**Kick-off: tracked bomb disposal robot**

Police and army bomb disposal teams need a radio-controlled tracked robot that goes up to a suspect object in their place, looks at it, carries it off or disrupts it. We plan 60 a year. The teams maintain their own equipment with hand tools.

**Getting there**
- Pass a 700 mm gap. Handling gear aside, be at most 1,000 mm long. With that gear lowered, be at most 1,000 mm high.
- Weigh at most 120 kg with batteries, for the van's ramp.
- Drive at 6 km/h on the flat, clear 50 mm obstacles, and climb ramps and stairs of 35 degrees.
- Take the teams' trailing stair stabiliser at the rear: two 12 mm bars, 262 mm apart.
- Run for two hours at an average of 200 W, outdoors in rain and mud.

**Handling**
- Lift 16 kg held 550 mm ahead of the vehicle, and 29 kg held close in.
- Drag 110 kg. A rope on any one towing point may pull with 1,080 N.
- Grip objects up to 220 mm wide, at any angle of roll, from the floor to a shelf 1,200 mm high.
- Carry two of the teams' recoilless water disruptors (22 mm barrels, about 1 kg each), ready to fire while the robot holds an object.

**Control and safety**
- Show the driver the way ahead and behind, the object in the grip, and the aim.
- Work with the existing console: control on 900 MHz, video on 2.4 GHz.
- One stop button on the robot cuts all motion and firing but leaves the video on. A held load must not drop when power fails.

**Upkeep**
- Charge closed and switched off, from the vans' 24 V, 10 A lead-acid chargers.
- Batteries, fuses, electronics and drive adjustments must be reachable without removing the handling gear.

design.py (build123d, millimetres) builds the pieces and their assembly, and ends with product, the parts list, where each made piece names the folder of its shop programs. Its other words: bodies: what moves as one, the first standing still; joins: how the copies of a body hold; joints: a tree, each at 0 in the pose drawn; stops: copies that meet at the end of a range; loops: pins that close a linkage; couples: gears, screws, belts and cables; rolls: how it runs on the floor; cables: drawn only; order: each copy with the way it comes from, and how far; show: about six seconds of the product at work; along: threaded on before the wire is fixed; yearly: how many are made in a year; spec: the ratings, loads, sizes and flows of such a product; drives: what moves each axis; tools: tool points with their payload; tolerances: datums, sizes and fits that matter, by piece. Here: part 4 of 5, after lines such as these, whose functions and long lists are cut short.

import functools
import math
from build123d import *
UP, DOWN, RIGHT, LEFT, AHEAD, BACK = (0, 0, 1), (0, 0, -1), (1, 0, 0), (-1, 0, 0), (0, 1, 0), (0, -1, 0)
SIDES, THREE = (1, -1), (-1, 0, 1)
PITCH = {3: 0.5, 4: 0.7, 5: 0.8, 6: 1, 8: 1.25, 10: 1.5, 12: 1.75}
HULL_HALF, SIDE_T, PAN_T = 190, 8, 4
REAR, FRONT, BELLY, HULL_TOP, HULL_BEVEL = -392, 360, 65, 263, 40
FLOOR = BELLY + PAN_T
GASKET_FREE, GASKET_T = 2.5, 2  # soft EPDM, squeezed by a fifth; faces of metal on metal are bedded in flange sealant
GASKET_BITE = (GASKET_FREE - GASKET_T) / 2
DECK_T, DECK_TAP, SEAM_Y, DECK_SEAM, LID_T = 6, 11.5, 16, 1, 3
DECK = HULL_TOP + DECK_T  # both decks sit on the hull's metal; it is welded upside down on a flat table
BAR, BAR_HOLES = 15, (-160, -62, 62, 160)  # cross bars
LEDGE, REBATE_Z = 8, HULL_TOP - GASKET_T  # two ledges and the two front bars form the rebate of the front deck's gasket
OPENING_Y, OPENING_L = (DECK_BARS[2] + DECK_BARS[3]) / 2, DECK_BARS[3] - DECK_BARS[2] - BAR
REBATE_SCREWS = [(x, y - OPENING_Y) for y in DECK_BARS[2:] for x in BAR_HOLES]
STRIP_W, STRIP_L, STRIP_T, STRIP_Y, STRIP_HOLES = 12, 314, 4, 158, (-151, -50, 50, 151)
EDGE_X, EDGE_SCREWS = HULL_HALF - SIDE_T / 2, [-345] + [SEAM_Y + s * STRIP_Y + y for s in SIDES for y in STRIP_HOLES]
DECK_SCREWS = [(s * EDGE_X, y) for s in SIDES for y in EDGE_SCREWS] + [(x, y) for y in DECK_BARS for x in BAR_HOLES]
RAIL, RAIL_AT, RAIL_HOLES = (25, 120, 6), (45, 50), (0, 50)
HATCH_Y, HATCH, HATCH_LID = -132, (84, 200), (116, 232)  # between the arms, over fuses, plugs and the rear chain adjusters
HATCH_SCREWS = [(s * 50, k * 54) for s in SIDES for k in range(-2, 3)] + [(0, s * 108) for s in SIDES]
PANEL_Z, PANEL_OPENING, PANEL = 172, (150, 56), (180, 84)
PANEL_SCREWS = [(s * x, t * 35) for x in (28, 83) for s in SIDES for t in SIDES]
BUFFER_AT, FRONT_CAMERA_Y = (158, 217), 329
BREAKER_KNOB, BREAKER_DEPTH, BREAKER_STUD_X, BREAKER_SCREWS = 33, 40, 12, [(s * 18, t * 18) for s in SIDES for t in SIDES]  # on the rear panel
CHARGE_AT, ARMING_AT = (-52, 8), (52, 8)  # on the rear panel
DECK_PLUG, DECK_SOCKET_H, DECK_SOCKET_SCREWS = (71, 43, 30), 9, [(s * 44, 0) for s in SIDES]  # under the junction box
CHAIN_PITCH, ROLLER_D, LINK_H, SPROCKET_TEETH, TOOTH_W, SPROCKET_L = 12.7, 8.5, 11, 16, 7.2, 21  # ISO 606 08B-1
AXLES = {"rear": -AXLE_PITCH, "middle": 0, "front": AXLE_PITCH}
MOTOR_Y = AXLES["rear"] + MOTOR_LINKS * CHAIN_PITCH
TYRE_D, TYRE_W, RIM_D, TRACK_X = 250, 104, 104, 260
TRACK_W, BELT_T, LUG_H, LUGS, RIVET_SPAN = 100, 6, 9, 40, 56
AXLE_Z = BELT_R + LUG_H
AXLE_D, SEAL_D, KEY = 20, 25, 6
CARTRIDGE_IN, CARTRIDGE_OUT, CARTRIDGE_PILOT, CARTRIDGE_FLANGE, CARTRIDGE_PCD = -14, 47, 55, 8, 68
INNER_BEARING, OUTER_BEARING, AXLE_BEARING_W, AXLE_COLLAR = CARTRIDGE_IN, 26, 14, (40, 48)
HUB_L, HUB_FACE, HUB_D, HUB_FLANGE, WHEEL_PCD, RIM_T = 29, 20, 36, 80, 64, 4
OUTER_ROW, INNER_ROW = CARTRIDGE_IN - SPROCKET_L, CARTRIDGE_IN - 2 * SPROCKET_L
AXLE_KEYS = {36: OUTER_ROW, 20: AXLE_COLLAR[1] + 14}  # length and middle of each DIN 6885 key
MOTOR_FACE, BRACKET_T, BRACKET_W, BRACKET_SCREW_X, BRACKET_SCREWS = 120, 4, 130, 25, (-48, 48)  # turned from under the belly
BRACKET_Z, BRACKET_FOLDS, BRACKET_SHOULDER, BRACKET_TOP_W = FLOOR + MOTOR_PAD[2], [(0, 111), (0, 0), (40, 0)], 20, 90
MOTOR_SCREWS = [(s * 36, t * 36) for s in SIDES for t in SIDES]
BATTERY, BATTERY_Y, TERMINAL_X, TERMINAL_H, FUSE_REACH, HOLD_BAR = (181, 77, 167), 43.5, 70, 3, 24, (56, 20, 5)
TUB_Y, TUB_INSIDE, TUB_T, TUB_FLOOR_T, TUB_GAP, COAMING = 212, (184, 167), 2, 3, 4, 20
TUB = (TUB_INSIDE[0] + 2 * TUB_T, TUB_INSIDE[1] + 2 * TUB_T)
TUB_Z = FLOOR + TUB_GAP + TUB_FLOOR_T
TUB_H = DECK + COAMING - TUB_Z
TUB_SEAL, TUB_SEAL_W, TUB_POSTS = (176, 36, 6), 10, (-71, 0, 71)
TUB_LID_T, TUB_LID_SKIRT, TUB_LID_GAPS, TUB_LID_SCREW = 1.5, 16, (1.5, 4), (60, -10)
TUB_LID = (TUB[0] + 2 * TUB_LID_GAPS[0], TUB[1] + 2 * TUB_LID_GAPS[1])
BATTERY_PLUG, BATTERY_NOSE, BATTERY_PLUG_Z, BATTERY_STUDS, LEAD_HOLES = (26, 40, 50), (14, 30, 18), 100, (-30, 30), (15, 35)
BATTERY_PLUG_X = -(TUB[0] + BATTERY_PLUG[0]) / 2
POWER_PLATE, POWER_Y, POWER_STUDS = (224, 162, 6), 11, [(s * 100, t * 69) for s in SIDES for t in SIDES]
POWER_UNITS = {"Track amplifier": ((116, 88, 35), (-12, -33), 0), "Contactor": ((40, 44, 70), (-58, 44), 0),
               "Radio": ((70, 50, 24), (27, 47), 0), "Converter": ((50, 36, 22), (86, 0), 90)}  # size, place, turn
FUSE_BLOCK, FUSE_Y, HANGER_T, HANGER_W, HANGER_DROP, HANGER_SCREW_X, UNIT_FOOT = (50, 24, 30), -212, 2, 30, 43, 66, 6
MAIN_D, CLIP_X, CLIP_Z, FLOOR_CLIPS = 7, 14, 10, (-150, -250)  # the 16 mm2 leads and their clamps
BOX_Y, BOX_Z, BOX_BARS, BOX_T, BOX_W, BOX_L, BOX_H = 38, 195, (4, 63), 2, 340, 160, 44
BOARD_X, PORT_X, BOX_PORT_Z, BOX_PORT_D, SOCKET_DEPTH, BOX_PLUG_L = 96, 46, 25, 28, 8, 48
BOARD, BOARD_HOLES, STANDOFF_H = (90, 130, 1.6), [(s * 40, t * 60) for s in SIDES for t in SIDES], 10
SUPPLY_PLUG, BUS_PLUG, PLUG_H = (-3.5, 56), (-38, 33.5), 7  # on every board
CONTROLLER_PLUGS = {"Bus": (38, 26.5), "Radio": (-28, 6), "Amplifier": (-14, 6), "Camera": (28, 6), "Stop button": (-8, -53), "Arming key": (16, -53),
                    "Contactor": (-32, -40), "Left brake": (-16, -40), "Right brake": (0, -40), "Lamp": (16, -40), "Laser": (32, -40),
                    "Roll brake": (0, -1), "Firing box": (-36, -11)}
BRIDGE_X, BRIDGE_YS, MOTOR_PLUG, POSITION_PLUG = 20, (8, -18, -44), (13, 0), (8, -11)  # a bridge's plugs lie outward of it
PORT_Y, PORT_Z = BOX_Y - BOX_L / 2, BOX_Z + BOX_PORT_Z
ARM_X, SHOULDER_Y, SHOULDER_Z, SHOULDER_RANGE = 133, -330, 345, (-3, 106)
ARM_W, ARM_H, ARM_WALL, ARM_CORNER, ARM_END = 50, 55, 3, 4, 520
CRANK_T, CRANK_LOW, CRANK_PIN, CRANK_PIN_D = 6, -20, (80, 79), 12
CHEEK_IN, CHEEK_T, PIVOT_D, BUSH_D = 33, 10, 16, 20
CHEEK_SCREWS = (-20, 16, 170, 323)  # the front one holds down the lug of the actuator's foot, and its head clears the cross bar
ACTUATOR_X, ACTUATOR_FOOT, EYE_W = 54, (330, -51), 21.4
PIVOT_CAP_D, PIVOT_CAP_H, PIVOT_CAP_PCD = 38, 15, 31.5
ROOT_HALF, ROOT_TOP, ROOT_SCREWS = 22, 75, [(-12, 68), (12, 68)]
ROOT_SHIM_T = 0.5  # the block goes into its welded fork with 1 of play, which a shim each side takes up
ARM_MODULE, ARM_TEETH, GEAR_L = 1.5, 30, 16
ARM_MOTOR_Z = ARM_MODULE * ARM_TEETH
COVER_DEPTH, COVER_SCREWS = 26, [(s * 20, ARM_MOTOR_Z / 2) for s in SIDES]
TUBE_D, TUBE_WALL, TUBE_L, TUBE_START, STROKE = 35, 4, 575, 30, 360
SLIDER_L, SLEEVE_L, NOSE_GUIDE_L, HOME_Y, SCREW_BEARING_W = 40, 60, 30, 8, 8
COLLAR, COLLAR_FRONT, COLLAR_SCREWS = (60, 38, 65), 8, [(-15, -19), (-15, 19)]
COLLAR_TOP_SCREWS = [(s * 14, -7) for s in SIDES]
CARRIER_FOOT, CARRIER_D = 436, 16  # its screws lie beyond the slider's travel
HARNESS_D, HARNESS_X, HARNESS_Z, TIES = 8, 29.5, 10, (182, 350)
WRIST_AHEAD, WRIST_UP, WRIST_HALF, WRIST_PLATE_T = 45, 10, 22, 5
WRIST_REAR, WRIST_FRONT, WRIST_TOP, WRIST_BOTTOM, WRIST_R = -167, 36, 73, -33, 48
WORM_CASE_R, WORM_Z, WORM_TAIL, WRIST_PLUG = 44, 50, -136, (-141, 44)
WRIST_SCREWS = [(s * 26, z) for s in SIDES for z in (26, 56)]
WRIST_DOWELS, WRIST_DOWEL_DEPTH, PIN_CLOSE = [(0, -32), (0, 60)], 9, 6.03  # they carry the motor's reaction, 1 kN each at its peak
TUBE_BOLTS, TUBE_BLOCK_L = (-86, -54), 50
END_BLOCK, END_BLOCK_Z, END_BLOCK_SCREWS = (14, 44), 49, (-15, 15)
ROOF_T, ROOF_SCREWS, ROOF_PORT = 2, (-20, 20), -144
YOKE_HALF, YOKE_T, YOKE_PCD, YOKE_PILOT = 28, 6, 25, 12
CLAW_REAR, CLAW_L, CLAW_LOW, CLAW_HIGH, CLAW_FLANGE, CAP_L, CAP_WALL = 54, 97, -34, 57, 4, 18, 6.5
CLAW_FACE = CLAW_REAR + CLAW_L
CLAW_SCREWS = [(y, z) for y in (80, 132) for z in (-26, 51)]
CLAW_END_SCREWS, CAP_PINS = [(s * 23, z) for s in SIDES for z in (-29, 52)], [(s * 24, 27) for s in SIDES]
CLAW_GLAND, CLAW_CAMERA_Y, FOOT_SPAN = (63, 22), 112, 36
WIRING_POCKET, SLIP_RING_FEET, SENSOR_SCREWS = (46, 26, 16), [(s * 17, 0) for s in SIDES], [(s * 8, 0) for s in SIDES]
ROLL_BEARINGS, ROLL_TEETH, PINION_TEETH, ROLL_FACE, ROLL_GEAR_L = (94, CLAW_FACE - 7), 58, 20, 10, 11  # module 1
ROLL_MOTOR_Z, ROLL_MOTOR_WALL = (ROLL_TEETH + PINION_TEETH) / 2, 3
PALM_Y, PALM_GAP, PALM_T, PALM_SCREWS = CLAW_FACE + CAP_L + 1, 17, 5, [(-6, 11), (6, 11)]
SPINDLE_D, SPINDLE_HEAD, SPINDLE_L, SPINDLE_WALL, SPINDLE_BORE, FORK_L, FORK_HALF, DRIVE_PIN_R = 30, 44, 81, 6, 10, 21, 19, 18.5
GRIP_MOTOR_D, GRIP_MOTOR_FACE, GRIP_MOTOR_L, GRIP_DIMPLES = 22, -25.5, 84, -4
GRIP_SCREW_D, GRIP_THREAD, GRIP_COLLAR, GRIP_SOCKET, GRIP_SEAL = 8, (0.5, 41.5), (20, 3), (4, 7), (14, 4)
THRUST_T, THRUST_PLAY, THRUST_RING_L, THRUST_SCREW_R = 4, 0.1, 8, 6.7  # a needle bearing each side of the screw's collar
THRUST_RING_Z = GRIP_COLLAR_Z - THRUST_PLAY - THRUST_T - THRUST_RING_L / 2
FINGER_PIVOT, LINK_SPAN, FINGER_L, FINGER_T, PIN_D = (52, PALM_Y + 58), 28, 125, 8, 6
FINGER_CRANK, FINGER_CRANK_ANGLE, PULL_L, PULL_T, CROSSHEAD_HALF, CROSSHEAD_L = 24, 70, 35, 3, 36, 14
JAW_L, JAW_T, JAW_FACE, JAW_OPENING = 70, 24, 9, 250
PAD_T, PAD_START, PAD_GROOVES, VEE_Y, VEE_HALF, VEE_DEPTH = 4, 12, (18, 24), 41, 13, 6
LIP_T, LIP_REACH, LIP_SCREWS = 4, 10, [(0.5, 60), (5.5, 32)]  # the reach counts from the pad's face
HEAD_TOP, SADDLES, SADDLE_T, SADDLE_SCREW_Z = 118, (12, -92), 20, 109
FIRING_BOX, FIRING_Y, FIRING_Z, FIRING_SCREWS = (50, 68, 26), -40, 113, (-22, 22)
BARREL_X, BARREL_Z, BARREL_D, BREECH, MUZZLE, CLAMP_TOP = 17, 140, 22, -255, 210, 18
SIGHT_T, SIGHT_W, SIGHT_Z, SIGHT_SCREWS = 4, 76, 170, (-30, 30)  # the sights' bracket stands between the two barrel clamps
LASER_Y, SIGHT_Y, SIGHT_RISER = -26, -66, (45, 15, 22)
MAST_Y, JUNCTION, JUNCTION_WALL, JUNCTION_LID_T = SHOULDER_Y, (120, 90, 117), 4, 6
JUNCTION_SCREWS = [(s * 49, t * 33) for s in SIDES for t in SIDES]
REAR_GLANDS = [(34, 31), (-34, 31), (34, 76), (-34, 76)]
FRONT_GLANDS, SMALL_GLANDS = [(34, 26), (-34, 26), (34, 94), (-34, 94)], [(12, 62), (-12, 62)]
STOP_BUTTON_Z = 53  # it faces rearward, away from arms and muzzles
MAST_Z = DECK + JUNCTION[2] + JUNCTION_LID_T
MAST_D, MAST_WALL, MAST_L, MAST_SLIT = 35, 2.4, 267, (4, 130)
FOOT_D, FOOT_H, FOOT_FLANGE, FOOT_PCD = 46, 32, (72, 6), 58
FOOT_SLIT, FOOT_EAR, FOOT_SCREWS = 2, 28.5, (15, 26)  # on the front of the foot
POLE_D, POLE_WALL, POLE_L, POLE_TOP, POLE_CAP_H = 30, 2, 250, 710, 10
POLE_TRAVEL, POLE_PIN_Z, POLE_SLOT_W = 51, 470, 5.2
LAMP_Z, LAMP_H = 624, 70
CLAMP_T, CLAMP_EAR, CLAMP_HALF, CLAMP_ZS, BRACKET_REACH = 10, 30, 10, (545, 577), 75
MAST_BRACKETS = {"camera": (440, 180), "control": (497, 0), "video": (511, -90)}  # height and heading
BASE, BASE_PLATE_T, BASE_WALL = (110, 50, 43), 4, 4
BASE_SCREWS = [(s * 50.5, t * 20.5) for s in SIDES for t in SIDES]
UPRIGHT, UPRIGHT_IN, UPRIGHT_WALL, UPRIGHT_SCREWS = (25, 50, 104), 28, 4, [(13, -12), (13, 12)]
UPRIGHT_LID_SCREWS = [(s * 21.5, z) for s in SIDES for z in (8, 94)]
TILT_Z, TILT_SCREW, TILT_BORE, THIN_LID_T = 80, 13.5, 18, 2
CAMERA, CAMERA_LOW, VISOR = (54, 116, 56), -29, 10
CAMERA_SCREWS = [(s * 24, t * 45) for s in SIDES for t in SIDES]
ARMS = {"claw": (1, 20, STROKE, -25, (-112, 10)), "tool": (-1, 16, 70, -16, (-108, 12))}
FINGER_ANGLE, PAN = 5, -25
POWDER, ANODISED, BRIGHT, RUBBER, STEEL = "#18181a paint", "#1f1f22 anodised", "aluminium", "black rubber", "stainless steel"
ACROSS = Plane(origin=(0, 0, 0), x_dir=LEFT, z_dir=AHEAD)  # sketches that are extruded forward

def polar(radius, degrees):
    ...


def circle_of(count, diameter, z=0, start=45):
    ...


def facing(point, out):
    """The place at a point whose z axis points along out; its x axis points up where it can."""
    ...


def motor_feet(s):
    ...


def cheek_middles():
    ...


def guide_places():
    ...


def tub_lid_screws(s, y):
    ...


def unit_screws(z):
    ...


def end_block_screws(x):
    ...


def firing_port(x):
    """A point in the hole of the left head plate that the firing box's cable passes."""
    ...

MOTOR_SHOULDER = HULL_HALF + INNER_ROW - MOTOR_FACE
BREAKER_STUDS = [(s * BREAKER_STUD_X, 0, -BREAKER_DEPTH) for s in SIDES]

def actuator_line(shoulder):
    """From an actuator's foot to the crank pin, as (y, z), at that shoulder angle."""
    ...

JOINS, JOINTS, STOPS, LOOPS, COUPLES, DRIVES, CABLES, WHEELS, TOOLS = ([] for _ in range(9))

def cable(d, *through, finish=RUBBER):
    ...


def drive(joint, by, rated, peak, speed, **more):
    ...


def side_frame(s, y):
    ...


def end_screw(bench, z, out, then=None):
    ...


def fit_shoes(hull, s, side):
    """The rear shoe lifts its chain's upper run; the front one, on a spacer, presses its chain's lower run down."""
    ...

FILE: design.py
def fit_drive(hull, s, side):
    """One side's three axles, its motor and its chains."""
    rows = {}
    for name, y in AXLES.items():
        wheel = f"{side} {name} wheel"
        unit = hull.aside(side_frame(s, y))
        shaft = unit.at(body=wheel)
        housing = unit.put("Axle cartridge")
        rings = [unit.bearing("6204", Pos(0, 0, OUTER_BEARING), UP, housing, wheel)]
        shaft.put("Bearing spacer", Pos(0, 0, INNER_BEARING + AXLE_BEARING_W), DOWN, 60)
        rings.append(unit.bearing("6204", Pos(0, 0, INNER_BEARING), DOWN, housing, wheel))
        shaft.put("Axle", travel=110, press=rings)
        unit.put("Axle seal", Pos(0, 0, CARTRIDGE_OUT - 6.5), press=[housing])
        for key, middle in zip(("Sprocket key", "Hub key"), AXLE_KEYS.values()):
            shaft.put(key, Pos(AXLE_D / 2 - 3.5, 0, middle), RIGHT, 20)
        wall = hull.at(side_frame(s, y))
        wall.take(f"{side} {name} axle", unit, UP, 80)
        wall.screw("Cap screw M6x16", circle_of(4, CARTRIDGE_PCD, CARTRIDGE_FLANGE), UP)
        shaft = wall.at(body=wheel)
        under_bars = (0, -s * 160, 0) if name == "middle" else None
        for row in (OUTER_ROW, INNER_ROW):
            piece = "Sprocket spacer" if (name, row) == ("front", OUTER_ROW) else "Sprocket"
            rows[name, row] = shaft.put(piece, Pos(0, 0, row), DOWN, 50, under_bars)
        end_screw(shaft, INNER_ROW, DOWN, under_bars)
        shaft.joint(wheel, hull, (0, 0, -s))

    unit = hull.aside(Pos(s * MOTOR_FACE, MOTOR_Y, BRACKET_Z))
    unit.put("Motor bracket", Rot(0, 0, -90 * s))
    face = unit.at(facing((0, 0, AXLE_Z - BRACKET_Z), (s, 0, 0)))
    shaft = face.at(body=f"{side} motor shaft")
    motor = [face.put("Track motor", Rot(0, 0, 90 * s), DOWN, 60), shaft.put("Track motor shaft", way=None)]
    face.screw("Button screw M6x16", [(x, y, BRACKET_T) for x, y in MOTOR_SCREWS], UP)
    rows["motor", INNER_ROW] = shaft.put("Sprocket", Pos(0, 0, MOTOR_SHOULDER))
    end_screw(shaft, MOTOR_SHOULDER + SPROCKET_L, UP)
    hull.take(f"{side} motor", unit, UP, 220, None)
    hull.put("Nut strip", Pos(s * (MOTOR_FACE + BRACKET_SCREW_X), MOTOR_Y, BRACKET_Z + BRACKET_T), (s, 0, 0), 28, (0, 0, 120))
    hull.screw("Belly seal", [(*p, BELLY) for p in motor_feet(s)], DOWN)
    hull.screw("Button screw M8x30", [(*p, BELLY - 1) for p in motor_feet(s)], DOWN)  # they get their torque once the motor chain is taut
    shaft.joint(f"{side} track", hull, (0, 0, -s))
    drive(f"{side} track", motor, 30, 60, 900, brake=True)  # the peak is that of the amplifier's 60 A; stairs, dragging and pivoting take 35 to 50
    fit_shoes(hull, s, side)

    places = {"motor": MOTOR_Y, **AXLES}
    for piece, row, first, second in (("Motor chain", INNER_ROW, "motor", "rear"), ("Axle chain", OUTER_ROW, "rear", "middle"),
                                      ("Axle chain", INNER_ROW, "middle", "front")):
        chain = hull.put(piece, side_frame(s, (places[first] + places[second]) / 2) * Pos(0, 0, row + TOOTH_W / 2), "wound")
        COUPLES.append({"follows": f"{side} {second} wheel", "drive": f"{side} track" if first == "motor" else f"{side} {first} wheel",
                        "between": [rows[second, row], rows[first, row]], "belt": chain})


def fit_track(hull, s, side):
    tyres = []
    for name, y in AXLES.items():
        hub = hull.at(side_frame(s, y) * Pos(0, 0, AXLE_COLLAR[1]), f"{side} {name} wheel")
        hub.put("Wheel hub")
        end_screw(hub, HUB_L, UP)
        hub.put("Rim", Pos(0, 0, HUB_FACE + RIM_T / 2), travel=80)
        tyres.append([hub.body, hub.put("Tyre", Pos(0, 0, HUB_FACE + RIM_T / 2), None)])
        hub.screw("Hex bolt M8x16", circle_of(4, WHEEL_PCD, HUB_FACE + RIM_T), UP)
    track = hull.at(side_frame(s, 0) * Pos(0, 0, TRACK_X - HULL_HALF))
    # The guides are riveted on the bench, and the endless track is worked over the deflated tyres, which then tension it;
    belt = track.put("Track", way="wound", overmould=[track.put("Track carcass", way="wound")])
    WHEELS.extend(tyres)
    COUPLES.append({"follows": tyres[2][0], "drive": tyres[0][0], "between": [tyres[2][1], tyres[0][1]], "belt": belt})
    for place in guide_places():
        guide = track.at(place)
        horn = guide.put("Track guide", travel=60)
        guide.put("Belt rivet", [Pos(0, t * RIVET_SPAN / 2) for t in SIDES], travel=20, stake=[belt, horn])


def fit_electrics(hull):
    floor = hull.at(Pos(0, 0, FLOOR))
    power = floor.at(Pos(0, POWER_Y))
    power.put("Power plate", way=UP, travel=40, then=(0, 190, 0))
    clamps = [(x, POWER_Y + y, POWER_PLATE[2]) for x, y in POWER_STUDS[2:]] + [(0, y, 0) for y in FLOOR_CLIPS]
    floor.put("Lead clamp", [Pos(*p) for p in clamps])
    floor.put("Battery socket", Pos(BATTERY_PLUG_X, TUB_Y))
    power.screw("Lock nut M6", [(x, y, POWER_PLATE[2]) for x, y in POWER_STUDS[:2]], UP)
    floor.screw("Lock nut M6", [(x, y, z + 3) for x, y, z in clamps] + [(BATTERY_PLUG_X, TUB_Y + y, 3) for y in BATTERY_STUDS], UP)
    for name, (_, place, turn) in POWER_UNITS.items():
        power.put(name, Pos(*place, POWER_PLATE[2]) * Rot(0, 0, turn), travel=32, then=(0, TUB_Y - POWER_Y - place[1], 0))
    power.screw("Button screw M4x8", unit_screws(POWER_PLATE[2] + 3), UP, 90, then=(0, 160, 0))
    # The box is wired to its sockets and closed on the bench; with its plugs drawn through the hatch it slides forward and lifts out
    box = hull.at(Pos(0, BOX_Y, BOX_Z))
    tray = box.aside()
    sheet = tray.put("Electronics tray")
    posts = [(k * BOARD_X + u, v) for k in THREE for u, v in BOARD_HOLES]
    ports = [(k * PORT_X, -BOX_L / 2, BOX_PORT_Z) for k in THREE]
    tray.put("Standoff M3x10", [Pos(*p) for p in posts], DOWN, press=[sheet])
    sockets = tray.screw("Box socket", ports, BACK)
    tray.screw("Socket nut", [(x, y + BOX_T, z) for x, y, z in ports], AHEAD, 8, then=(0, 0, 50))
    tray.put("Controller board", Pos(0, 0, STANDOFF_H), travel=80)
    tray.put("Joint driver board", [Pos(-s * BOARD_X, 0, STANDOFF_H) for s in SIDES], travel=80)
    tray.screw("Button screw M3x8", [(*p, STANDOFF_H + BOARD[2]) for p in posts], UP)
    tray.put("Electronics cover", Pos(0, 0, BOX_T) * Rot(0, 0, 90), travel=80)
    box.take("electronics box", tray, AHEAD, 100, (0, 0, 100))
    box.screw("Button screw M4x10", [(x, y, 2 * BOX_T) for x in BAR_HOLES[::3] for y in BOX_BARS], UP)
    for port, socket in zip(ports, sockets):
        box.screw("Box plug", [port], BACK, 20, clamp=[socket])  # by its bayonet ring


def put_gasket(bench, piece, screws):
    bench.put(piece, Pos(0, 0, -GASKET_BITE))
    bench.put("Stop ring", [Pos(*p) for p in screws])


def fit_tub(tub, deck):
    """All its seams are welded gas-tight; its plug meets the socket on the belly as the deck goes down."""
    right = tub.put("Right tub wall", facing((0, 0, 0), RIGHT), DOWN, weld=[deck])
    left = tub.put("Left tub wall", facing((0, 0, 0), LEFT), DOWN, weld=[deck, right])
    floor = tub.put("Tub floor", Pos(0, 0, -TUB_FLOOR_T), DOWN, weld=[right, left])
    tub.put("Standoff M6x16", [Pos(x, 0, -TUB_FLOOR_T) for x in TUB_POSTS], DOWN, press=[floor])  # the outer two keep the blocks apart
    for s in SIDES:
        for spot, wall in zip(tub_lid_screws(s, TUB_INSIDE[1] / 2), (right, left)):
            tub.put("Standoff M4x6", Pos(0, 0, TUB_H) * facing(spot, (0, s, 0)), (0, -s, 0), press=[wall])
    middle = BATTERY_PLUG_Z + BATTERY_PLUG[2] / 2 - TUB_Z
    tub.put("Stud M6x20", [facing((-TUB_INSIDE[0] / 2, y, middle), LEFT) for y in BATTERY_STUDS], RIGHT, press=[left])
    tub.put("Battery plug", Pos(BATTERY_PLUG_X, 0, BATTERY_PLUG_Z - TUB_Z), LEFT)
    tub.screw("Lock nut M6", [(-TUB[0] / 2 - 3, y, middle) for y in BATTERY_STUDS], LEFT)
    tub.put("Tub seal", Pos(0, 0, -TUB_FLOOR_T - TUB_SEAL[2]), DOWN, glue=[floor])


def close_hull(hull):
    panel = hull.at(Pos(0, REAR, PANEL_Z) * Rot(90, 0, 0))
    put_gasket(panel, "Panel gasket", PANEL_SCREWS)
    switches = panel.aside(Pos(0, 0, GASKET_T))
    switches.put("Rear panel")
    switches.put("Main breaker", way=DOWN)
    switches.screw("Button screw M4x10", [(*p, LID_T) for p in BREAKER_SCREWS], UP)
    switches.put("Stud fuse", [facing(p, DOWN) * Rot(0, 0, -90) for p in BREAKER_STUDS], DOWN)
    for piece, spot in (("Charging socket", CHARGE_AT), ("Arming switch", ARMING_AT)):
        switches.put(piece, Pos(*spot, LID_T))
        switches.screw("Thin nut M16x1.5", [(*spot, 0)], DOWN)
    panel.take("rear panel", switches, UP, 90)
    panel.screw("Button screw M4x10", [(*p, GASKET_T + LID_T) for p in PANEL_SCREWS], UP)
    put_gasket(hull.at(Pos(0, OPENING_Y, REBATE_Z)), "Deck gasket", REBATE_SCREWS)
    top = hull.at(Pos(0, 0, DECK))
    rear, front = top.aside(), top.aside()
    rear.put("Rear deck")
    rear.put("Deck socket", Pos(0, MAST_Y), travel=50)
    rear.put("Deck plug", Pos(0, MAST_Y, -DECK_T), None)
    rear.screw("Button screw M4x10", [(x, MAST_Y + y, 3) for x, y in DECK_SOCKET_SCREWS], UP)
    for x in cheek_middles():
        outward = (math.copysign(1, x - math.copysign(ARM_X, x)), 0, 0)
        pivot = Vector(x, SHOULDER_Y, SHOULDER_Z - DECK)
        cheek = rear.put("Shoulder cheek", Pos(pivot))
        rear.put("Shoulder bush", facing(pivot - Vector(outward) * CHEEK_T / 2, outward), -Vector(outward), 20, press=[cheek])
        rear.screw("Cap screw M6x16", [(x, SHOULDER_Y + y, -DECK_T) for y in CHEEK_SCREWS], DOWN)
    fuses = rear.aside(Pos(0, FUSE_Y, -DECK_T - HANGER_DROP))
    feet = [s * (FUSE_BLOCK[0] / 2 + UNIT_FOOT) for s in SIDES]
    fuses.put("Fuse hanger", Pos(0, 0, HANGER_DROP) * Rot(0, 0, 90))
    fuses.put("Fuse block", travel=60)
    fuses.screw("Button screw M4x10", [(x, 0, 3) for x in feet], UP)
    fuses.screw("Thin nut M4", [(x, 0, -HANGER_T) for x in feet], DOWN)
    rear.take("fuse block", fuses, DOWN, 40)
    rear.screw("Button screw M4x8", [(s * HANGER_SCREW_X, FUSE_Y, -DECK_T - HANGER_T) for s in SIDES], DOWN)
    top.take("rear deck", rear, UP, 80)
    hatch = top.at(Pos(0, HATCH_Y))
    put_gasket(hatch, "Hatch gasket", HATCH_SCREWS)
    hatch.put("Hatch lid", Pos(0, 0, GASKET_T))
    hatch.screw("Button screw M4x10", [(*p, GASKET_T + LID_T) for p in HATCH_SCREWS], UP)
    fit_tub(front.at(Pos(0, TUB_Y, TUB_Z - DECK)), front.put("Front deck"))
    front.put("Deck buffer", Pos(*BUFFER_AT))
    front.screw("Button screw M6x12", [(*BUFFER_AT, 5)], UP)
    front.put("Drive camera", Pos(0, FRONT_CAMERA_Y))
    front.screw("Thin nut M12x1", [(0, FRONT_CAMERA_Y, -DECK_T)], DOWN)
    front.put("Accessory bar", [Pos(s * RAIL_AT[0], RAIL_AT[1], RAIL[2] / 2) for s in SIDES])
    front.screw("Countersunk screw M4x12", [(s * RAIL_AT[0], RAIL_AT[1] + y, RAIL[2]) for s in SIDES for y in RAIL_HOLES], UP)
    top.take("front deck", front, UP, 220)
    top.put("Edge strip", [Pos(s * EDGE_X, SEAM_Y + t * STRIP_Y, STRIP_T / 2) for s in SIDES for t in SIDES])
    on_strip = [(s * EDGE_X, y) for s in SIDES for y in EDGE_SCREWS[1:]]
    top.screw("Button screw M4x20", [(*p, STRIP_T) for p in on_strip], UP)
    top.screw("Button screw M4x16", [(*p, 0) for p in DECK_SCREWS if p not in on_strip], UP)


def fit_batteries(hull):
    tub = hull.at(Pos(0, TUB_Y, TUB_Z))
    tub.screw("Threaded rod M6x180", [(0, 0, 181)], UP, 220)
    for s in SIDES:
        tub.put("Battery", Pos(0, s * BATTERY_Y), travel=220)
    top = tub.at(Pos(0, 0, BATTERY[2]))
    top.put("Battery bar", Pos(0, 0, HOLD_BAR[2] / 2) * Rot(0, 0, 90))
    top.screw("Wing nut M6", [(0, 0, HOLD_BAR[2])], UP)
    *bare, plus = [(s * TERMINAL_X, t * BATTERY_Y) for s in SIDES for t in SIDES]
    top.put("Terminal fuse", Pos(*plus, TERMINAL_H))
    top.screw("Button screw M6x12", [(*p, TERMINAL_H) for p in bare] + [(*plus, TERMINAL_H + 2)], UP)
    rim = tub.at(Pos(0, 0, TUB_H))
    rim.put("Battery lid")
    for s in SIDES:
        rim.screw("Button screw M4x6", tub_lid_screws(s, TUB_LID[1] / 2 + TUB_LID_T), (0, s, 0))


def fit_root(arm, name):
    """The telescope's screw, motor and gears, in the block at the arm's root."""
    root = arm.aside()
    block = root.put("Root block")
    screw = root.at(facing((0, 0, 0), AHEAD), f"{name} lead screw")
    rings = [root.bearing("7000", facing((0, ROOT_HALF - SCREW_BEARING_W, 0), AHEAD), AHEAD, block, screw.body)]
    screw.put("Screw spacer", Pos(0, 0, SCREW_BEARING_W - ROOT_HALF), DOWN, 50)
    rings.append(root.bearing("7000", facing((0, SCREW_BEARING_W - ROOT_HALF, 0), BACK), BACK, block, screw.body))
    lead = screw.put("Lead screw", travel=80, press=rings)
    face = root.at(facing((0, 5 - ROOT_HALF, ARM_MOTOR_Z), BACK))
    shaft = face.at(Rot(0, 0, 180 / ARM_TEETH), f"{name} telescope motor shaft")
    motor = [face.put("Telescope motor", way=DOWN, travel=70), shaft.put("Telescope motor shaft", way=None)]
    face.screw("Button screw M3x12", circle_of(4, 26, 5), UP)
    gears = []
    for bench in (root.at(facing((0, -ROOT_HALF, 0), BACK), screw.body), shaft.at(Pos(0, 0, 5))):
        gears.append(bench.put("Telescope gear"))
        bench.screw("Set screw M4x5", [(8.5, 0, 4.5)], RIGHT, 8)
    root.at(body=screw.body).screw("Thin nut M8", [(0, -ROOT_HALF - GEAR_L, 0)], BACK)
    root.put("Gear cover", Pos(0, -ROOT_HALF), BACK)
    root.screw("Cap screw M4x35", [(x, -ROOT_HALF - COVER_DEPTH, z) for x, z in COVER_SCREWS], BACK)
    arm.take(f"{name} arm root", root, BACK, 480)
    arm.put("Root shim", [Pos(s * (ARM_W - ROOT_SHIM_T) / 2, 0) for s in SIDES], travel=110)
    for s in SIDES:
        arm.screw("Cap screw M5x16", [(s * (ARM_W / 2 + CRANK_T), y, z) for y, z in ROOT_SCREWS], (s, 0, 0))
    screw.joint(screw.body, arm, UP)
    shaft.joint(shaft.body, arm, DOWN)
    COUPLES.append({"follows": shaft.body, "drive": screw.body, "ratio": -1, "between": gears[::-1]})
    drive(f"{name} telescope", motor, 1200, 1500, 20)  # the guides' friction takes 625 to 1150 with 16 kg at full reach
    return lead


def fit_tube(arm, name, outer, lead, out):
    tube = arm.aside(Pos(0, TUBE_START + out), f"{name} tube")
    pipe = tube.put("Sliding tube")
    nut = tube.put("Lead nut", facing((0, 0, 0), AHEAD), BACK, 50)
    sleeve = tube.put("Stop sleeve", facing((0, SLIDER_L, 0), AHEAD), BACK, 110, glue=[pipe])
    slider = tube.put("Slider", way=BACK, travel=50)
    tube.screw("Home magnet", [(0, HOME_Y, ARM_WALL + 4 - ARM_H / 2)], DOWN, press=[slider])
    for s in SIDES:
        tube.screw("Dowel pin 6x14", [(0, SLIDER_L / 2, s * 9)], (0, 0, s), press=[pipe])
    arm.take(f"{name} sliding tube", tube, AHEAD, 520)
    nose = arm.at(Pos(0, ARM_END))
    guide = nose.put("Nose guide", Pos(0, -NOSE_GUIDE_L), AHEAD, 500)
    collar = nose.put("Nose collar", way=AHEAD, travel=500)
    for s in SIDES:
        nose.screw("Button screw M4x16", [(s * COLLAR[0] / 2, y, z) for y, z in COLLAR_SCREWS], (s, 0, 0))
    nose.screw("Button screw M4x16", [(x, y, COLLAR[2] / 2) for x, y in COLLAR_TOP_SCREWS], UP)
    nose.screw("Tube wiper", [(0, COLLAR_FRONT - 5, 0)], AHEAD, 500, press=[collar])
    arm.put("Home switch", Pos(0, TUBE_START + HOME_Y, -ARM_H / 2), DOWN, glue=[outer])
    arm.put("Carrier clamp", Pos(0, CARRIER_FOOT, ARM_H / 2))
    arm.screw("Button screw M3x6", [(s * 16, CARRIER_FOOT, ARM_H / 2 + 3) for s in SIDES], UP)
    arm.put("Cable tie", [Pos(0, y) * Rot(0, 0, 90 - 90 * ARMS[name][0]) for y in TIES], "tied", tie=[outer])
    slide = f"{name} telescope"
    tube.joint(slide, arm, AHEAD, (-out, STROKE - out), "slide")
    STOPS.extend([{"joint": slide, "at": -out, "between": [nut, lead]}, {"joint": slide, "at": STROKE - out, "between": [sleeve, guide]}])
    COUPLES.append({"follows": f"{name} lead screw", "drive": slide, "ratio": -360 / 4, "between": [lead, nut], "unit": True})
    return arm.at(Pos(0, TUBE_START + out + TUBE_L + WRIST_AHEAD, WRIST_UP), tube.body)


def fit_wrist(wrist, name, yoke_piece, pitch, span):
    wrist.put("Tube block", Pos(0, -WRIST_AHEAD, -WRIST_UP), AHEAD, 60)
    box = wrist.aside()
    yoke = wrist.at(Rot(pitch, 0, 0), f"{name} head")
    motor = [box.put("Wrist motor"), box.at(Rot(pitch, 0, 0), yoke.body).put("Wrist motor hub", way=None)]
    outside = WRIST_HALF + WRIST_PLATE_T
    for s, side in zip(SIDES, ("Right", "Left")):
        box.screw("Dowel pin 6x14", [(s * (WRIST_HALF - WRIST_DOWEL_DEPTH), y, z) for y, z in WRIST_DOWELS], (s, 0, 0), press=motor[:1])
        box.put(f"{side} wrist plate", Pos(s * (outside - WRIST_PLATE_T / 2), 0), (s, 0, 0))
        box.screw("Countersunk screw M4x12", [(s * outside, y, z) for y, z in WRIST_SCREWS], (s, 0, 0))
        box.screw("Button screw M8x10", [(s * outside, *WRIST_PLUG)], (s, 0, 0))
    box.put("Wrist end block", Pos(0, WRIST_REAR + END_BLOCK[0] / 2, END_BLOCK_Z), BACK)
    for s in SIDES:
        box.screw("Button screw M4x12", end_block_screws(s * outside), (s, 0, 0))
    box.screw("Carrier fitting", [(0, WRIST_REAR, END_BLOCK_Z)], BACK)
    box.put("Wrist roof", travel=80)
    box.screw("Button screw M4x8", [(0, y, WRIST_TOP) for y in ROOF_SCREWS], UP)
    box.screw("Roof grommet", [(0, ROOF_PORT, WRIST_TOP - ROOF_T)], UP)
    wrist.take(f"{name} wrist drive", box, UP, 80)
    wrist.screw("Cap screw M6x65", [(outside, y, -WRIST_UP) for y in TUBE_BOLTS], RIGHT, 70)
    wrist.screw("Lock nut M6", [(-outside, y, -WRIST_UP) for y in TUBE_BOLTS], LEFT)
    for s in SIDES:
        yoke.screw("Dowel pin 6x16", [(s * (YOKE_HALF - 10), t * YOKE_PCD / 2, 0) for t in SIDES], (s, 0, 0), press=motor[1:])
        yoke.put(yoke_piece, Pos(s * (YOKE_HALF + YOKE_T / 2), 0), (s, 0, 0))
        yoke.screw("Cap screw M5x16", [(s * (YOKE_HALF + YOKE_T), u, v) for u, v, _ in circle_of(4, YOKE_PCD)], (s, 0, 0))
    yoke.joint(f"{name} pitch", wrist, RIGHT, [end - pitch for end in span])
    # 30 mN m an ampere through 2800:1, at 72 % in the planets and 40 % in the worm: 122 N m at 5.2 A, 183 at the bridge's 7.7 A
    drive(f"{name} pitch", motor, 120, 180, 15)  # 29 kg in the level claw takes 117
    return yoke


def fit_arm(hull, name, yoke_piece, fit_head):
    s, angle, out, pitch, span = ARMS[name]
    base = hull.at(Pos(s * ARM_X, SHOULDER_Y, SHOULDER_Z))
    arm = base.aside(Rot(angle, 0, 0), f"{name} arm")
    box = arm.put("Outer arm")
    for t in SIDES:
        arm.put("Crank plate", Pos(t * (ARM_W + CRANK_T) / 2, 0), (t, 0, 0), weld=[box])  # TIG fillets
    wrist = fit_tube(arm, name, box, fit_root(arm, name), out)
    head = fit_wrist(wrist, name, yoke_piece, pitch, span)
    fit_head(head)
    base.take(f"{name} arm", arm, UP, 150)
    arm = base.at(Rot(angle, 0, 0), arm.body)
    arm.joint(f"{name} shoulder", hull, RIGHT, [end - angle for end in SHOULDER_RANGE])
    for t in SIDES:
        arm.screw("Shoulder pivot", [(t * (ARM_W / 2 + 20), 0, 0)], (t, 0, 0), 45)
    cap = base.at(facing((s * (CHEEK_IN + CHEEK_T), 0, 0), (s, 0, 0)))
    cap.put("Pivot cap")
    cap.screw("Button screw M3x25", circle_of(3, PIVOT_CAP_PCD, PIVOT_CAP_H, 0), UP)
    pin = arm.at(Pos(0, *CRANK_PIN))
    pins = (pin, base.at(Pos(0, *ACTUATOR_FOOT)))
    for end in pins:
        end.screw("Crank pin", [(0, 0, 0)], (s, 0, 0), 120)
    line = actuator_line(angle)
    case = base.at(Pos(0, *ACTUATOR_FOOT) * Rot(0, 0, 180) * Rot(math.degrees(math.atan2(line.Y, -line.X)), 0, 0), f"{name} actuators")
    rods = case.at(Pos(0, line.length), f"{name} actuator rods")
    for t in SIDES:
        way, eye = (t, 0, 0), ACTUATOR_X + EYE_W / 2 + 0.3
        pin.screw("Rod spacer", [(t * (ARM_W / 2 + CRANK_T), 0, 0)], way)
        place = Pos(-t * ACTUATOR_X, 0)
        housing = case.put("Actuator housing", place, (-t, 0, 0), 30)
        case.put("Actuator tube", place, None)
        rod = rods.put("Actuator rod", place, None)
        for end in pins:
            end.screw("Pin washer", [(t * eye, 0, 0)], way, 20)
            end.screw("Button screw M6x12", [(t * (eye + 1.6), 0, 0)], way, 20)
    case.joint(f"{name} actuator swing", hull, RIGHT)
    rods.joint(f"{name} actuator stroke", case, AHEAD, kind="slide")
    rods.loop(arm, RIGHT)
    # Both actuators drive it, and one is named; they give 400 N m up to 45 degrees, 208 upright and 120 at the top of the range
    drive(f"{name} shoulder", [housing, rod], 400, 520, 5)
    wire_arm(hull, s, arm, wrist, head, case, out)


def finger_crank(angle):
    """The pin of a finger's crank and the crosshead's place, at that finger angle."""
    tip = Vector(FINGER_PIVOT) + Vector(polar(FINGER_CRANK, -90 - FINGER_CRANK_ANGLE - angle))
    return tip, tip.Y - math.sqrt(PULL_L ** 2 - (CROSSHEAD_HALF - tip.X) ** 2)


def grip_travel(opening):
    angle = math.degrees(math.asin((opening / 2 + JAW_FACE + PAD_T - FINGER_PIVOT[0]) / FINGER_L))
    return finger_crank(angle)[1] - finger_crank(FINGER_ANGLE)[1]


def fit_fingers(claw, motor, lead):
    tip, height = finger_crank(FINGER_ANGLE)
    slant = math.degrees(math.asin((CROSSHEAD_HALF - tip.X) / PULL_L))
    hand = claw.aside()
    nut = hand.at(Pos(0, height), "crosshead")
    crosshead = nut.put("Crosshead")
    nut.joint("grip", claw, AHEAD, (grip_travel(0), grip_travel(JAW_OPENING)), "slide")
    pads = []
    for side, turn in (("right", 0), ("left", 180)):
        half = hand.at(Rot(0, turn, 0))
        pull = half.at(Pos(CROSSHEAD_HALF, height) * Rot(0, 0, slant), f"{side} pull links")
        finger = half.at(Pos(*FINGER_PIVOT) * Rot(0, 0, -FINGER_ANGLE), f"{side} finger")
        link = half.at(Pos(LINK_SPAN, 0) * Pos(*FINGER_PIVOT) * Rot(0, 0, -FINGER_ANGLE), f"{side} outer link")
        jaw = finger.at(Pos(0, FINGER_L) * Rot(0, 0, FINGER_ANGLE), f"{side} jaw")
        for s in SIDES:
            pull.put("Pull link", Pos(0, 0, s * (FINGER_T / 2 + 0.2 + PULL_T / 2)), (0, 0, s))
        half.at(body=nut.body).put("Dowel pin 6x16", Pos(CROSSHEAD_HALF, height, -8), press=[crosshead])
        bar = finger.put("Finger", way=AHEAD)
        finger.put("Dowel pin 6x16", Pos(*polar(FINGER_CRANK, -90 - FINGER_CRANK_ANGLE), -8), press=[bar])
        block = jaw.put("Jaw", way=AHEAD)
        link.put("Outer link", way=RIGHT)
        jaw.put("Dowel pin 6x24", [Pos(x, 0, -JAW_T / 2) for x in (0, LINK_SPAN)], press=[block])
        pads.append(jaw.put("Jaw pad", Pos(-JAW_FACE, 0), LEFT, 10, glue=[block]))
        jaw.put("Jaw lip", Pos(0, 0, (JAW_T + LIP_T) / 2))
        jaw.screw("Button screw M4x12", [(x, y, JAW_T / 2 + LIP_T) for x, y in LIP_SCREWS], UP)
        for bench, on in ((pull, nut), (finger, claw), (link, claw), (jaw, finger)):
            bench.joint(bench.body, on, UP)
        pull.loop(finger, UP, (0, PULL_L, 0))
        link.loop(jaw, UP, (0, FINGER_L, 0))
    pivots = [(s * (FINGER_PIVOT[0] + x), FINGER_PIVOT[1]) for s in SIDES for x in (0, LINK_SPAN)]
    palms = []
    for s, turn in ((1, 0), (-1, 180)):
        hand.screw("Finger spacer", [(*p, s * (FINGER_T / 2 + 0.2)) for p in pivots], (0, 0, s))
        palms.append(hand.put("Palm plate", Rot(0, turn, 0) * Pos(0, PALM_Y, PALM_GAP / 2), (0, 0, s)))
    hand.put("Dowel pin 6x28", [Pos(*p, -14) for p in pivots], press=palms)
    claw.take("fingers", hand, AHEAD, 60)
    for s in SIDES:
        claw.screw("Cap screw M5x10", [(x, PALM_Y + y, s * FORK_HALF) for x, y in PALM_SCREWS], (0, 0, s))
    STOPS.append({"joint": "grip", "at": round(grip_travel(0), 4), "between": pads})
    COUPLES.append({"follows": "grip screw", "drive": "grip", "ratio": -360 / PITCH[8], "between": [lead, crosshead]})
    drive("grip", motor, 3000, 4000, 2.7)  # at the crosshead; 250 to 330 N at each jaw
    TOOLS.append({"on": block, "at": jaw.point((VEE_DEPTH - JAW_FACE, VEE_Y, 0)), "payload_kg": 16})  # at full reach; 29 kg retracted


def fit_claw(head):
    body = head.aside()
    housing = body.put("Claw body")
    rings = [body.bearing("6806", facing((0, y, 0), AHEAD), way, housing, "claw") for y, way in zip(ROLL_BEARINGS, (BACK, AHEAD))]
    face = body.at(Pos(0, CLAW_FACE - ROLL_MOTOR_WALL, ROLL_MOTOR_Z) * ACROSS.location)
    shaft = face.at(Rot(0, 0, -90), "roll motor shaft")
    motor = [face.put("Roll motor", way=DOWN, travel=120), shaft.put("Roll motor shaft", way=None)]
    face.screw("Countersunk screw M3x10", circle_of(4, 26, ROLL_MOTOR_WALL), UP)
    pinion = shaft.put("Roll pinion", Pos(0, 0, ROLL_MOTOR_WALL + 0.5), press=motor[1:])

    core = body.aside(Pos(0, PALM_Y) * ACROSS.location, "claw")
    spindle = core.put("Roll spindle", press=rings)
    screw = core.at(body="grip screw")
    core.put("Grip thrust bearing", Pos(0, 0, -SPINDLE_WALL - THRUST_T), DOWN, 90)
    lead = screw.put("Grip screw", way=DOWN, travel=130)
    core.put("Grip thrust bearing", Pos(0, 0, THRUST_RING_Z + THRUST_RING_L / 2), DOWN, 90)
    core.put("Thrust ring", Pos(0, 0, THRUST_RING_Z), DOWN, 90)
    for way in (RIGHT, AHEAD, LEFT, BACK):
        core.screw("Set screw M4x8", [Vector(way) * (THRUST_SCREW_R + 8) + (0, 0, THRUST_RING_Z)], way)
    core.put("Grip seal", Pos(0, 0, -GRIP_SEAL[1]), travel=50, press=[spindle])
    grip = [core.put("Grip motor", Pos(0, 0, GRIP_MOTOR_FACE), DOWN, 90), screw.put("Grip motor shaft", Pos(0, 0, GRIP_MOTOR_FACE), None)]
    for s in SIDES:
        core.screw("Set screw M4x4", [(0, s * (SPINDLE_D / 2 - 0.5), GRIP_MOTOR_FACE + GRIP_DIMPLES)], (0, s, 0))
    core.screw("Roll magnet", [(0, 0, GRIP_MOTOR_FACE - GRIP_MOTOR_L)], DOWN, glue=grip[:1])
    gear = core.put("Roll gear", Pos(0, 0, CLAW_FACE - PALM_Y), DOWN, 100)
    core.put("Dowel pin 3x14", [Pos(s * DRIVE_PIN_R, 0, -14) for s in SIDES], press=[spindle])
    core.put("Spindle O-ring", Pos(0, 0, -4.5))
    body.take("roll spindle", core, AHEAD, 110)
    tail = body.at(Pos(0, CLAW_REAR) * ACROSS.location)
    tail.at(body="claw").put("Spindle circlip", Pos(0, 0, ROLL_BEARINGS[0] - CLAW_REAR - 1.55), DOWN, snap=[spindle])
    tail.put("Slip ring stator", way=DOWN)
    tail.at(body="claw").put("Slip ring rotor", way=None, glue=[spindle])
    lid = body.aside(Pos(0, CLAW_REAR))
    lid.put("Claw lid")
    lid.put("Roll sensor", ACROSS.location, AHEAD)
    lid.screw("Button screw M3x6", [(x, -LID_T, z) for x, z in SENSOR_SCREWS], BACK)
    body.take("claw lid", lid, BACK, 40)
    body.screw("Button screw M3x8", [(x, CLAW_REAR - LID_T, z) for x, z in CLAW_END_SCREWS + SLIP_RING_FEET], BACK)
    body.screw("Dowel pin 3x14", [(x, CLAW_FACE - 8, z) for x, z in CAP_PINS], AHEAD, press=[housing])
    cap = body.aside(Pos(0, CLAW_FACE))
    cover = cap.put("Claw cap")
    cap.put("Pinion bush", facing((0, CAP_L - CAP_WALL, ROLL_MOTOR_Z), AHEAD), BACK, press=[cover])
    body.take("claw cap", cap, AHEAD, 80)
    body.screw("Button screw M3x25", [(x, CLAW_FACE + CAP_L, z) for x, z in CLAW_END_SCREWS], AHEAD)
    body.put("Mini camera", Pos(0, CLAW_CAMERA_Y, CLAW_LOW) * Rot(0, 180, 0), DOWN)
    body.screw("Button screw M3x8", [(s * FOOT_SPAN / 2, CLAW_CAMERA_Y, CLAW_LOW - 3) for s in SIDES], DOWN)
    claw = body.at(body="claw")
    claw.joint("claw roll", head, AHEAD)
    shaft.joint(shaft.body, head, UP)
    screw.joint(screw.body, claw, UP)
    fit_fingers(claw, grip, lead)
    head.take("claw", body, AHEAD, 100)
    for s in SIDES:
        head.screw("Cap screw M5x16", [(s * (YOKE_HALF + YOKE_T), y, z) for y, z in CLAW_SCREWS], (s, 0, 0))
        head.screw("Gland M12", [(s * (YOKE_HALF + YOKE_T), *CLAW_GLAND)], (s, 0, 0))
    # A second camera, a quarter turn from the first, sees the jaws while the rolled palm stands before that one
    flank = head.at(Pos(-YOKE_HALF - YOKE_T, CLAW_CAMERA_Y) * Rot(0, -90, 0))
    flank.put("Mini camera")
    flank.screw("Button screw M3x8", [(s * FOOT_SPAN / 2, 0, 3) for s in SIDES], UP)
    head.screw("Button screw M3x5", [(YOKE_HALF + YOKE_T, CLAW_CAMERA_Y, s * FOOT_SPAN / 2) for s in SIDES], RIGHT)
    COUPLES.append({"follows": shaft.body, "drive": "claw roll", "ratio": -ROLL_TEETH / PINION_TEETH, "between": [pinion, gear]})
    drive("claw roll", motor, 20, 28, 30, brake=True)  # without current the brake holds 72 N m at the claw
    # In the wiring pocket the wrist cable parts into leads for roll motor, slip ring, roll sensor and cameras
    splice, lens = head.via((20, *CLAW_GLAND), LEFT), CLAW_LOW - 14
    cable(2.5, splice, head.via((12, 60, ROLL_MOTOR_Z - 10), (-1, 0, 1)))
    cable(2.5, splice, head.via((15, 63, 14.5), (-1, 0, -1)))
    cable(2, splice, head.via((12, 57, 18), (-1, 0, -1)), head.via((4, 56, 6), DOWN))
    video = [splice, *[head.via(spot, LEFT) for spot in ((10, 57.5, 20), (-10, 57.5, 20), (-26, *CLAW_GLAND), (-58, *CLAW_GLAND))]]
    cable(3, *video, head.via((-74, 66, -14), DOWN), head.via((-30, 72, lens), RIGHT), head.via((0, CLAW_CAMERA_Y - 10, lens), AHEAD))
    cable(3, *video, head.via((-72, 76, 12), (0, 1, -0.6)), head.via((lens, CLAW_CAMERA_Y - 10, 0), AHEAD))
    for s, finish in zip(SIDES, ("red rubber", RUBBER)):  # slip ring to grip motor and its encoder
        cable(1.5, claw.via((0, 60, s * 12.5), BACK), claw.via((0, 60.5, s * 7), AHEAD), finish=finish)

def fit_disruptors(head):
    saddles = head.put("Barrel saddle", [Pos(0, y, BARREL_Z) for y in SADDLES])
    for s in SIDES:
        head.screw("Button screw M6x16", [(s * (YOKE_HALF + YOKE_T), y, SADDLE_SCREW_Z) for y in SADDLES], (s, 0, 0))
    head.screw("Head grommet", [firing_port(-YOKE_HALF)], LEFT)
    head.put("Firing box", Pos(-YOKE_HALF, FIRING_Y, FIRING_Z))
    head.screw("Button screw M4x12", [(-YOKE_HALF - YOKE_T, FIRING_Y + y, FIRING_Z - 4) for y in FIRING_SCREWS], LEFT)
    for s in SIDES:  # a two-core firing lead to each breech
        cable(2.5, head.via((s * 3, -52, FIRING_Z + FIRING_BOX[2] / 2), UP), head.via((s * 3, -54, 150), UP), head.via((s * 27, -78, 161), BACK),
              head.via((s * 27, -108, 161), BACK), head.via((s * BARREL_X, -240, 158), BACK), head.via((s * BARREL_X, -268, 149), DOWN),
              head.via((s * BARREL_X, BREECH, BARREL_Z), AHEAD))
    head.put("Sight bracket", Pos(0, FIRING_Y) * Rot(0, 0, 90), RIGHT)
    head.screw("Button screw M5x10", [(YOKE_HALF + YOKE_T + SIGHT_T, FIRING_Y + y, SADDLE_SCREW_Z) for y in SIGHT_SCREWS], RIGHT)
    laser, sight = (head.at(Pos(0, y, SIGHT_Z)) for y in (LASER_Y, SIGHT_Y))
    laser.put("Aiming laser")
    laser.screw("Button screw M3x8", [(s * FOOT_SPAN / 2, 0, 3) for s in SIDES], UP)
    sight.put("Sight riser")
    sight.put("Mini camera", Pos(0, 0, SIGHT_RISER[2]))
    sight.screw("Cap screw M3x30", [(s * FOOT_SPAN / 2, 0, SIGHT_RISER[2] + 3) for s in SIDES], UP)
    barrels = head.put("Disruptor", [facing((s * BARREL_X, 0, BARREL_Z), AHEAD) for s in SIDES], travel=12, then=(-80, 0, 0))
    head.put("Barrel clamp", [Pos(0, y, BARREL_Z) for y in SADDLES], clamp=barrels)
    head.screw("Cap screw M6x20", [(0, y, BARREL_Z + CLAMP_TOP - 7) for y in SADDLES], UP)
    TOOLS.append({"on": saddles[0], "at": head.point((0, SADDLES[0], BARREL_Z - 5)), "payload_kg": 5})


def fit_camera_head(pole):
    head = pole.aside(Pos(0, 0, POLE_TOP + POLE_CAP_H + 2.5 + BASE_PLATE_T) * Rot(0, 0, PAN), "camera yoke")
    fork = head.aside(Pos(0, 0, BASE[2]))
    camera = fork.at(Pos(0, 0, TILT_Z), "camera")
    left, right = fork.at(Rot(0, 0, 180) * Pos(UPRIGHT_IN, 0)), fork.aside(Pos(UPRIGHT_IN, 0))
    axis = (UPRIGHT_WALL, 0, TILT_Z)
    for upright in (left, right):
        upright.put("Tilt upright")
        if upright is left:
            tilt = [left.put("Tilt motor", Pos(axis), RIGHT), left.at(body=camera.body).put("Tilt motor hub", Pos(axis), None)]
        else:
            trunnion = right.put("Tilt trunnion", facing(axis, LEFT), RIGHT)
        upright.screw("Countersunk screw M3x10", [(0, s * TILT_SCREW, TILT_Z) for s in SIDES], LEFT)
        upright.put("Upright lid", Pos(UPRIGHT[0], 0), RIGHT)
        upright.screw("Button screw M3x8", [(UPRIGHT[0] + THIN_LID_T, y, z) for y, z in UPRIGHT_LID_SCREWS], RIGHT)
        upright.screw("Upright plug", [(UPRIGHT[0] + THIN_LID_T, 0, TILT_Z)], RIGHT)
    housing = camera.put("Camera housing", way=RIGHT)
    camera.screw("Button screw M3x12", [(6 - CAMERA[0] / 2, s * 5, 0) for s in SIDES], RIGHT, 20)
    JOINS.append([camera.bearing("6800", facing((CAMERA[0] / 2 - 0.5, 0, 0), LEFT), RIGHT, housing, head.body), trunnion, "press"])
    fork.take("idle upright", right, RIGHT, 30)  # pressed while the housing is empty, against an anvil on the inner ring
    camera.put("Zoom camera", Pos(0, 0, CAMERA_LOW + 4), travel=70)
    camera.screw("Button screw M3x8", [(0, s * 25, CAMERA_LOW) for s in SIDES], DOWN)
    camera.screw("Camera window", [(0, CAMERA[1] / 2 - 2.5, 0)], AHEAD, glue=[housing])
    camera.screw("Lens bezel", [(0, CAMERA[1] / 2, 0)], AHEAD, glue=[housing])
    roof = CAMERA_LOW + CAMERA[2]
    camera.put("Camera visor", Pos(0, VISOR / 2, roof))
    camera.screw("Button screw M3x8", [(x, y, roof + THIN_LID_T) for x, y in CAMERA_SCREWS], UP)
    head.put("Pan housing")
    head.screw("Yoke grommet", [(s * (UPRIGHT_IN + UPRIGHT_SCREWS[0][0]), 0, BASE[2] - BASE_WALL) for s in SIDES], UP)
    head.take("camera fork", fork, UP, 30)
    head.screw("Button screw M4x12", [(s * (UPRIGHT_IN + x), y, BASE[2] - BASE_WALL) for s in SIDES for x, y in UPRIGHT_SCREWS], DOWN, 60)
    bottom = head.aside()
    bottom.put("Pan plate", Pos(0, 0, -BASE_PLATE_T))
    pan = [bottom.put("Pan motor"), bottom.at(body=pole.body).put("Pan motor shaft", Rot(0, 0, -PAN), None)]
    bottom.screw("Button screw M3x8", circle_of(4, 32, -BASE_PLATE_T), DOWN)
    head.take("pan drive", bottom, DOWN, 40)
    head.screw("Button screw M3x8", [(x, y, -BASE_PLATE_T) for x, y in BASE_SCREWS], DOWN)
    pole.take("camera head", head, UP, 40)
    pole.screw("Set screw M6x8", [(15.3, 0, POLE_TOP + POLE_CAP_H / 2)], RIGHT)
    head.joint("camera pan", pole, UP, (-180 - PAN, 180 - PAN))
    camera.joint("camera tilt", head, RIGHT, (-90, 90))
    drive("camera pan", pan[::-1], 1.5, 3, 60)
    drive("camera tilt", tilt, 1.2, 2.5, 30)
    return head


def fit_mast(hull):
    box = hull.at(Pos(0, MAST_Y, DECK))
    box.put("Junction box", travel=200)
    box.screw("Gland M16", [(x, -JUNCTION[1] / 2, z) for x, z in REAR_GLANDS], BACK)
    box.screw("Gland M16", [(x, JUNCTION[1] / 2, z) for x, z in FRONT_GLANDS], AHEAD)
    box.screw("Gland M12", [(x, JUNCTION[1] / 2, z) for x, z in SMALL_GLANDS], AHEAD)
    box.screw("Stop button", [(0, -JUNCTION[1] / 2, STOP_BUTTON_Z)], BACK)
    box.put("Junction lid", Pos(0, 0, JUNCTION[2]))
    foot = hull.at(Pos(0, MAST_Y, MAST_Z))
    foot.screw("Screw seal", [(x, y, 0) for x, y in JUNCTION_SCREWS], UP)
    foot.screw("Cap screw M6x130", [(x, y, 1) for x, y in JUNCTION_SCREWS], UP, 150)
    foot.screw("Gland M16", [(0, 0, 0)], UP)
    collar = foot.put("Mast foot")
    tube = foot.put("Mast tube", Rot(0, 0, 180))
    JOINS.append([collar, tube, "clamp"])
    foot.screw("Cap screw M5x20", [(CLAMP_HALF, FOOT_EAR, z) for z in FOOT_SCREWS], RIGHT)
    foot.screw("Cap screw M5x12", circle_of(4, FOOT_PCD, FOOT_FLANGE[1]), UP)
    mast = hull.at(Pos(0, MAST_Y))
    collars = [("Mast bracket", *place) for place in MAST_BRACKETS.values()] + [("Mast clamp", z, 0) for z in CLAMP_ZS]
    for piece, z, heading in collars:
        mast.put(piece, Pos(0, 0, z) * Rot(0, 0, heading), travel=260, clamp=[tube])
    pole = mast.put("Mast pole", Pos(0, 0, POLE_TOP - POLE_L), travel=220, clamp=[tube])
    mast.screw("Set screw M5x5", [(0, 0.3 - MAST_D / 2, POLE_PIN_Z)], BACK, 12)
    for piece, z, heading in collars:
        ear = mast.at(Pos(0, 0, z) * Rot(0, 0, heading))
        ear.screw("Clamp lever" if piece == "Mast clamp" else "Cap screw M5x20", [(CLAMP_HALF, -CLAMP_EAR, CLAMP_T / 2)], RIGHT, 25)
    for piece, (z, heading) in zip(("Drive camera", "Control antenna", "Video antenna"), MAST_BRACKETS.values()):
        pad = mast.at(Pos(0, 0, z + CLAMP_T / 2) * Rot(0, 0, heading) * Pos(0, BRACKET_REACH) * Rot(0, 180 * (piece == "Drive camera"), 0))
        pad.put(piece, Pos(0, 0, CLAMP_T / 2), travel=20)
        pad.screw("Thin nut M12x1", [(0, 0, -CLAMP_T / 2)], DOWN, 12)
    mast.put("Warning lamp", Pos(0, 0, LAMP_Z - LAMP_H / 2) * Rot(0, 0, 190), BACK, glue=[tube])
    mast.put("Pole cap", Pos(0, 0, POLE_TOP), glue=[pole])
    return fit_camera_head(mast)


def plug(hull, board, spot, way=UP):
    """A cable's end on a plug of the left (-1), middle (0) or right (1) board."""
    return hull.via((board * BOARD_X + spot[0], BOX_Y + spot[1], BOX_Z + STANDOFF_H + BOARD[2] + PLUG_H), way)


def box_lead(hull, board, spot, socket, d=2.5):
    """A lead inside the box, from a board's plug along the cover to one of the three sockets."""
    x, y = board * BOARD_X + spot[0], BOX_Y + spot[1]
    over = [hull.via((x, y - 14, BOX_Z + BOX_H - 6), BACK)] * (y > PORT_Y + 45)
    cable(d, plug(hull, board, spot), *over, hull.via((socket * PORT_X + spot[0] / 5, PORT_Y + SOCKET_DEPTH, PORT_Z + 4 + spot[1] / 10), BACK))


def rear_port(hull, socket, x, z):
    """A cable's start on the plug in that socket."""
    return [hull.via((socket * PORT_X + x, PORT_Y - BOX_PLUG_L - y, PORT_Z + z), BACK) for y in (0, 6)]


def bridge_leads(hull, board, column, y, socket):
    for u, v in (MOTOR_PLUG, POSITION_PLUG):
        box_lead(hull, board, (column * (BRIDGE_X + u), y + column * v), socket)


def wire_box(hull):
    """Each driver board has its own socket; pan and tilt leave with the controller's leads, and the tools' lines with their arm's."""
    for s in SIDES:
        for column in SIDES:
            for y in BRIDGE_YS:
                bridge_leads(hull, s, column, y, 0 if (s, column) == (-1, 1) and y in BRIDGE_YS[:2] else s)
        bus = CONTROLLER_PLUGS["Bus"] if s > 0 else BUS_PLUG
        cable(3, plug(hull, 0, bus), *[hull.via((-86, BOX_Y + 28, 234), LEFT)] * (s < 0), plug(hull, s, BUS_PLUG, DOWN))
    for board in THREE:
        box_lead(hull, board, SUPPLY_PLUG, board, 5 if board else 3)
    for name, spot in CONTROLLER_PLUGS.items():
        if name != "Bus":
            box_lead(hull, 0, spot, {"Firing box": -1, "Laser": -1, "Roll brake": 1}.get(name, 0))


def under_fuses(hull, x):
    return hull.via((x, FUSE_Y, 204), BACK)


def from_radio(hull, x):
    """A video or antenna line from the radio, between the motors and under the fuse block."""
    return [hull.via((27 + x, 40, 99), UP), hull.via((x, -40, 168), BACK), hull.via((x, -130, 172), BACK), under_fuses(hull, x)]


def through_deck(hull, d, spot, below, *above):
    """A lead from inside the hull into the deck plug, and on from the deck socket; spot: x, y on the socket and depth on the plug."""
    x, y, depth = spot
    cable(d, *below, hull.via((x, MAST_Y + DECK_PLUG[1] / 2, DECK - DECK_T - depth), BACK))
    cable(d, hull.via((x, MAST_Y + y, DECK + DECK_SOCKET_H), UP), *above)
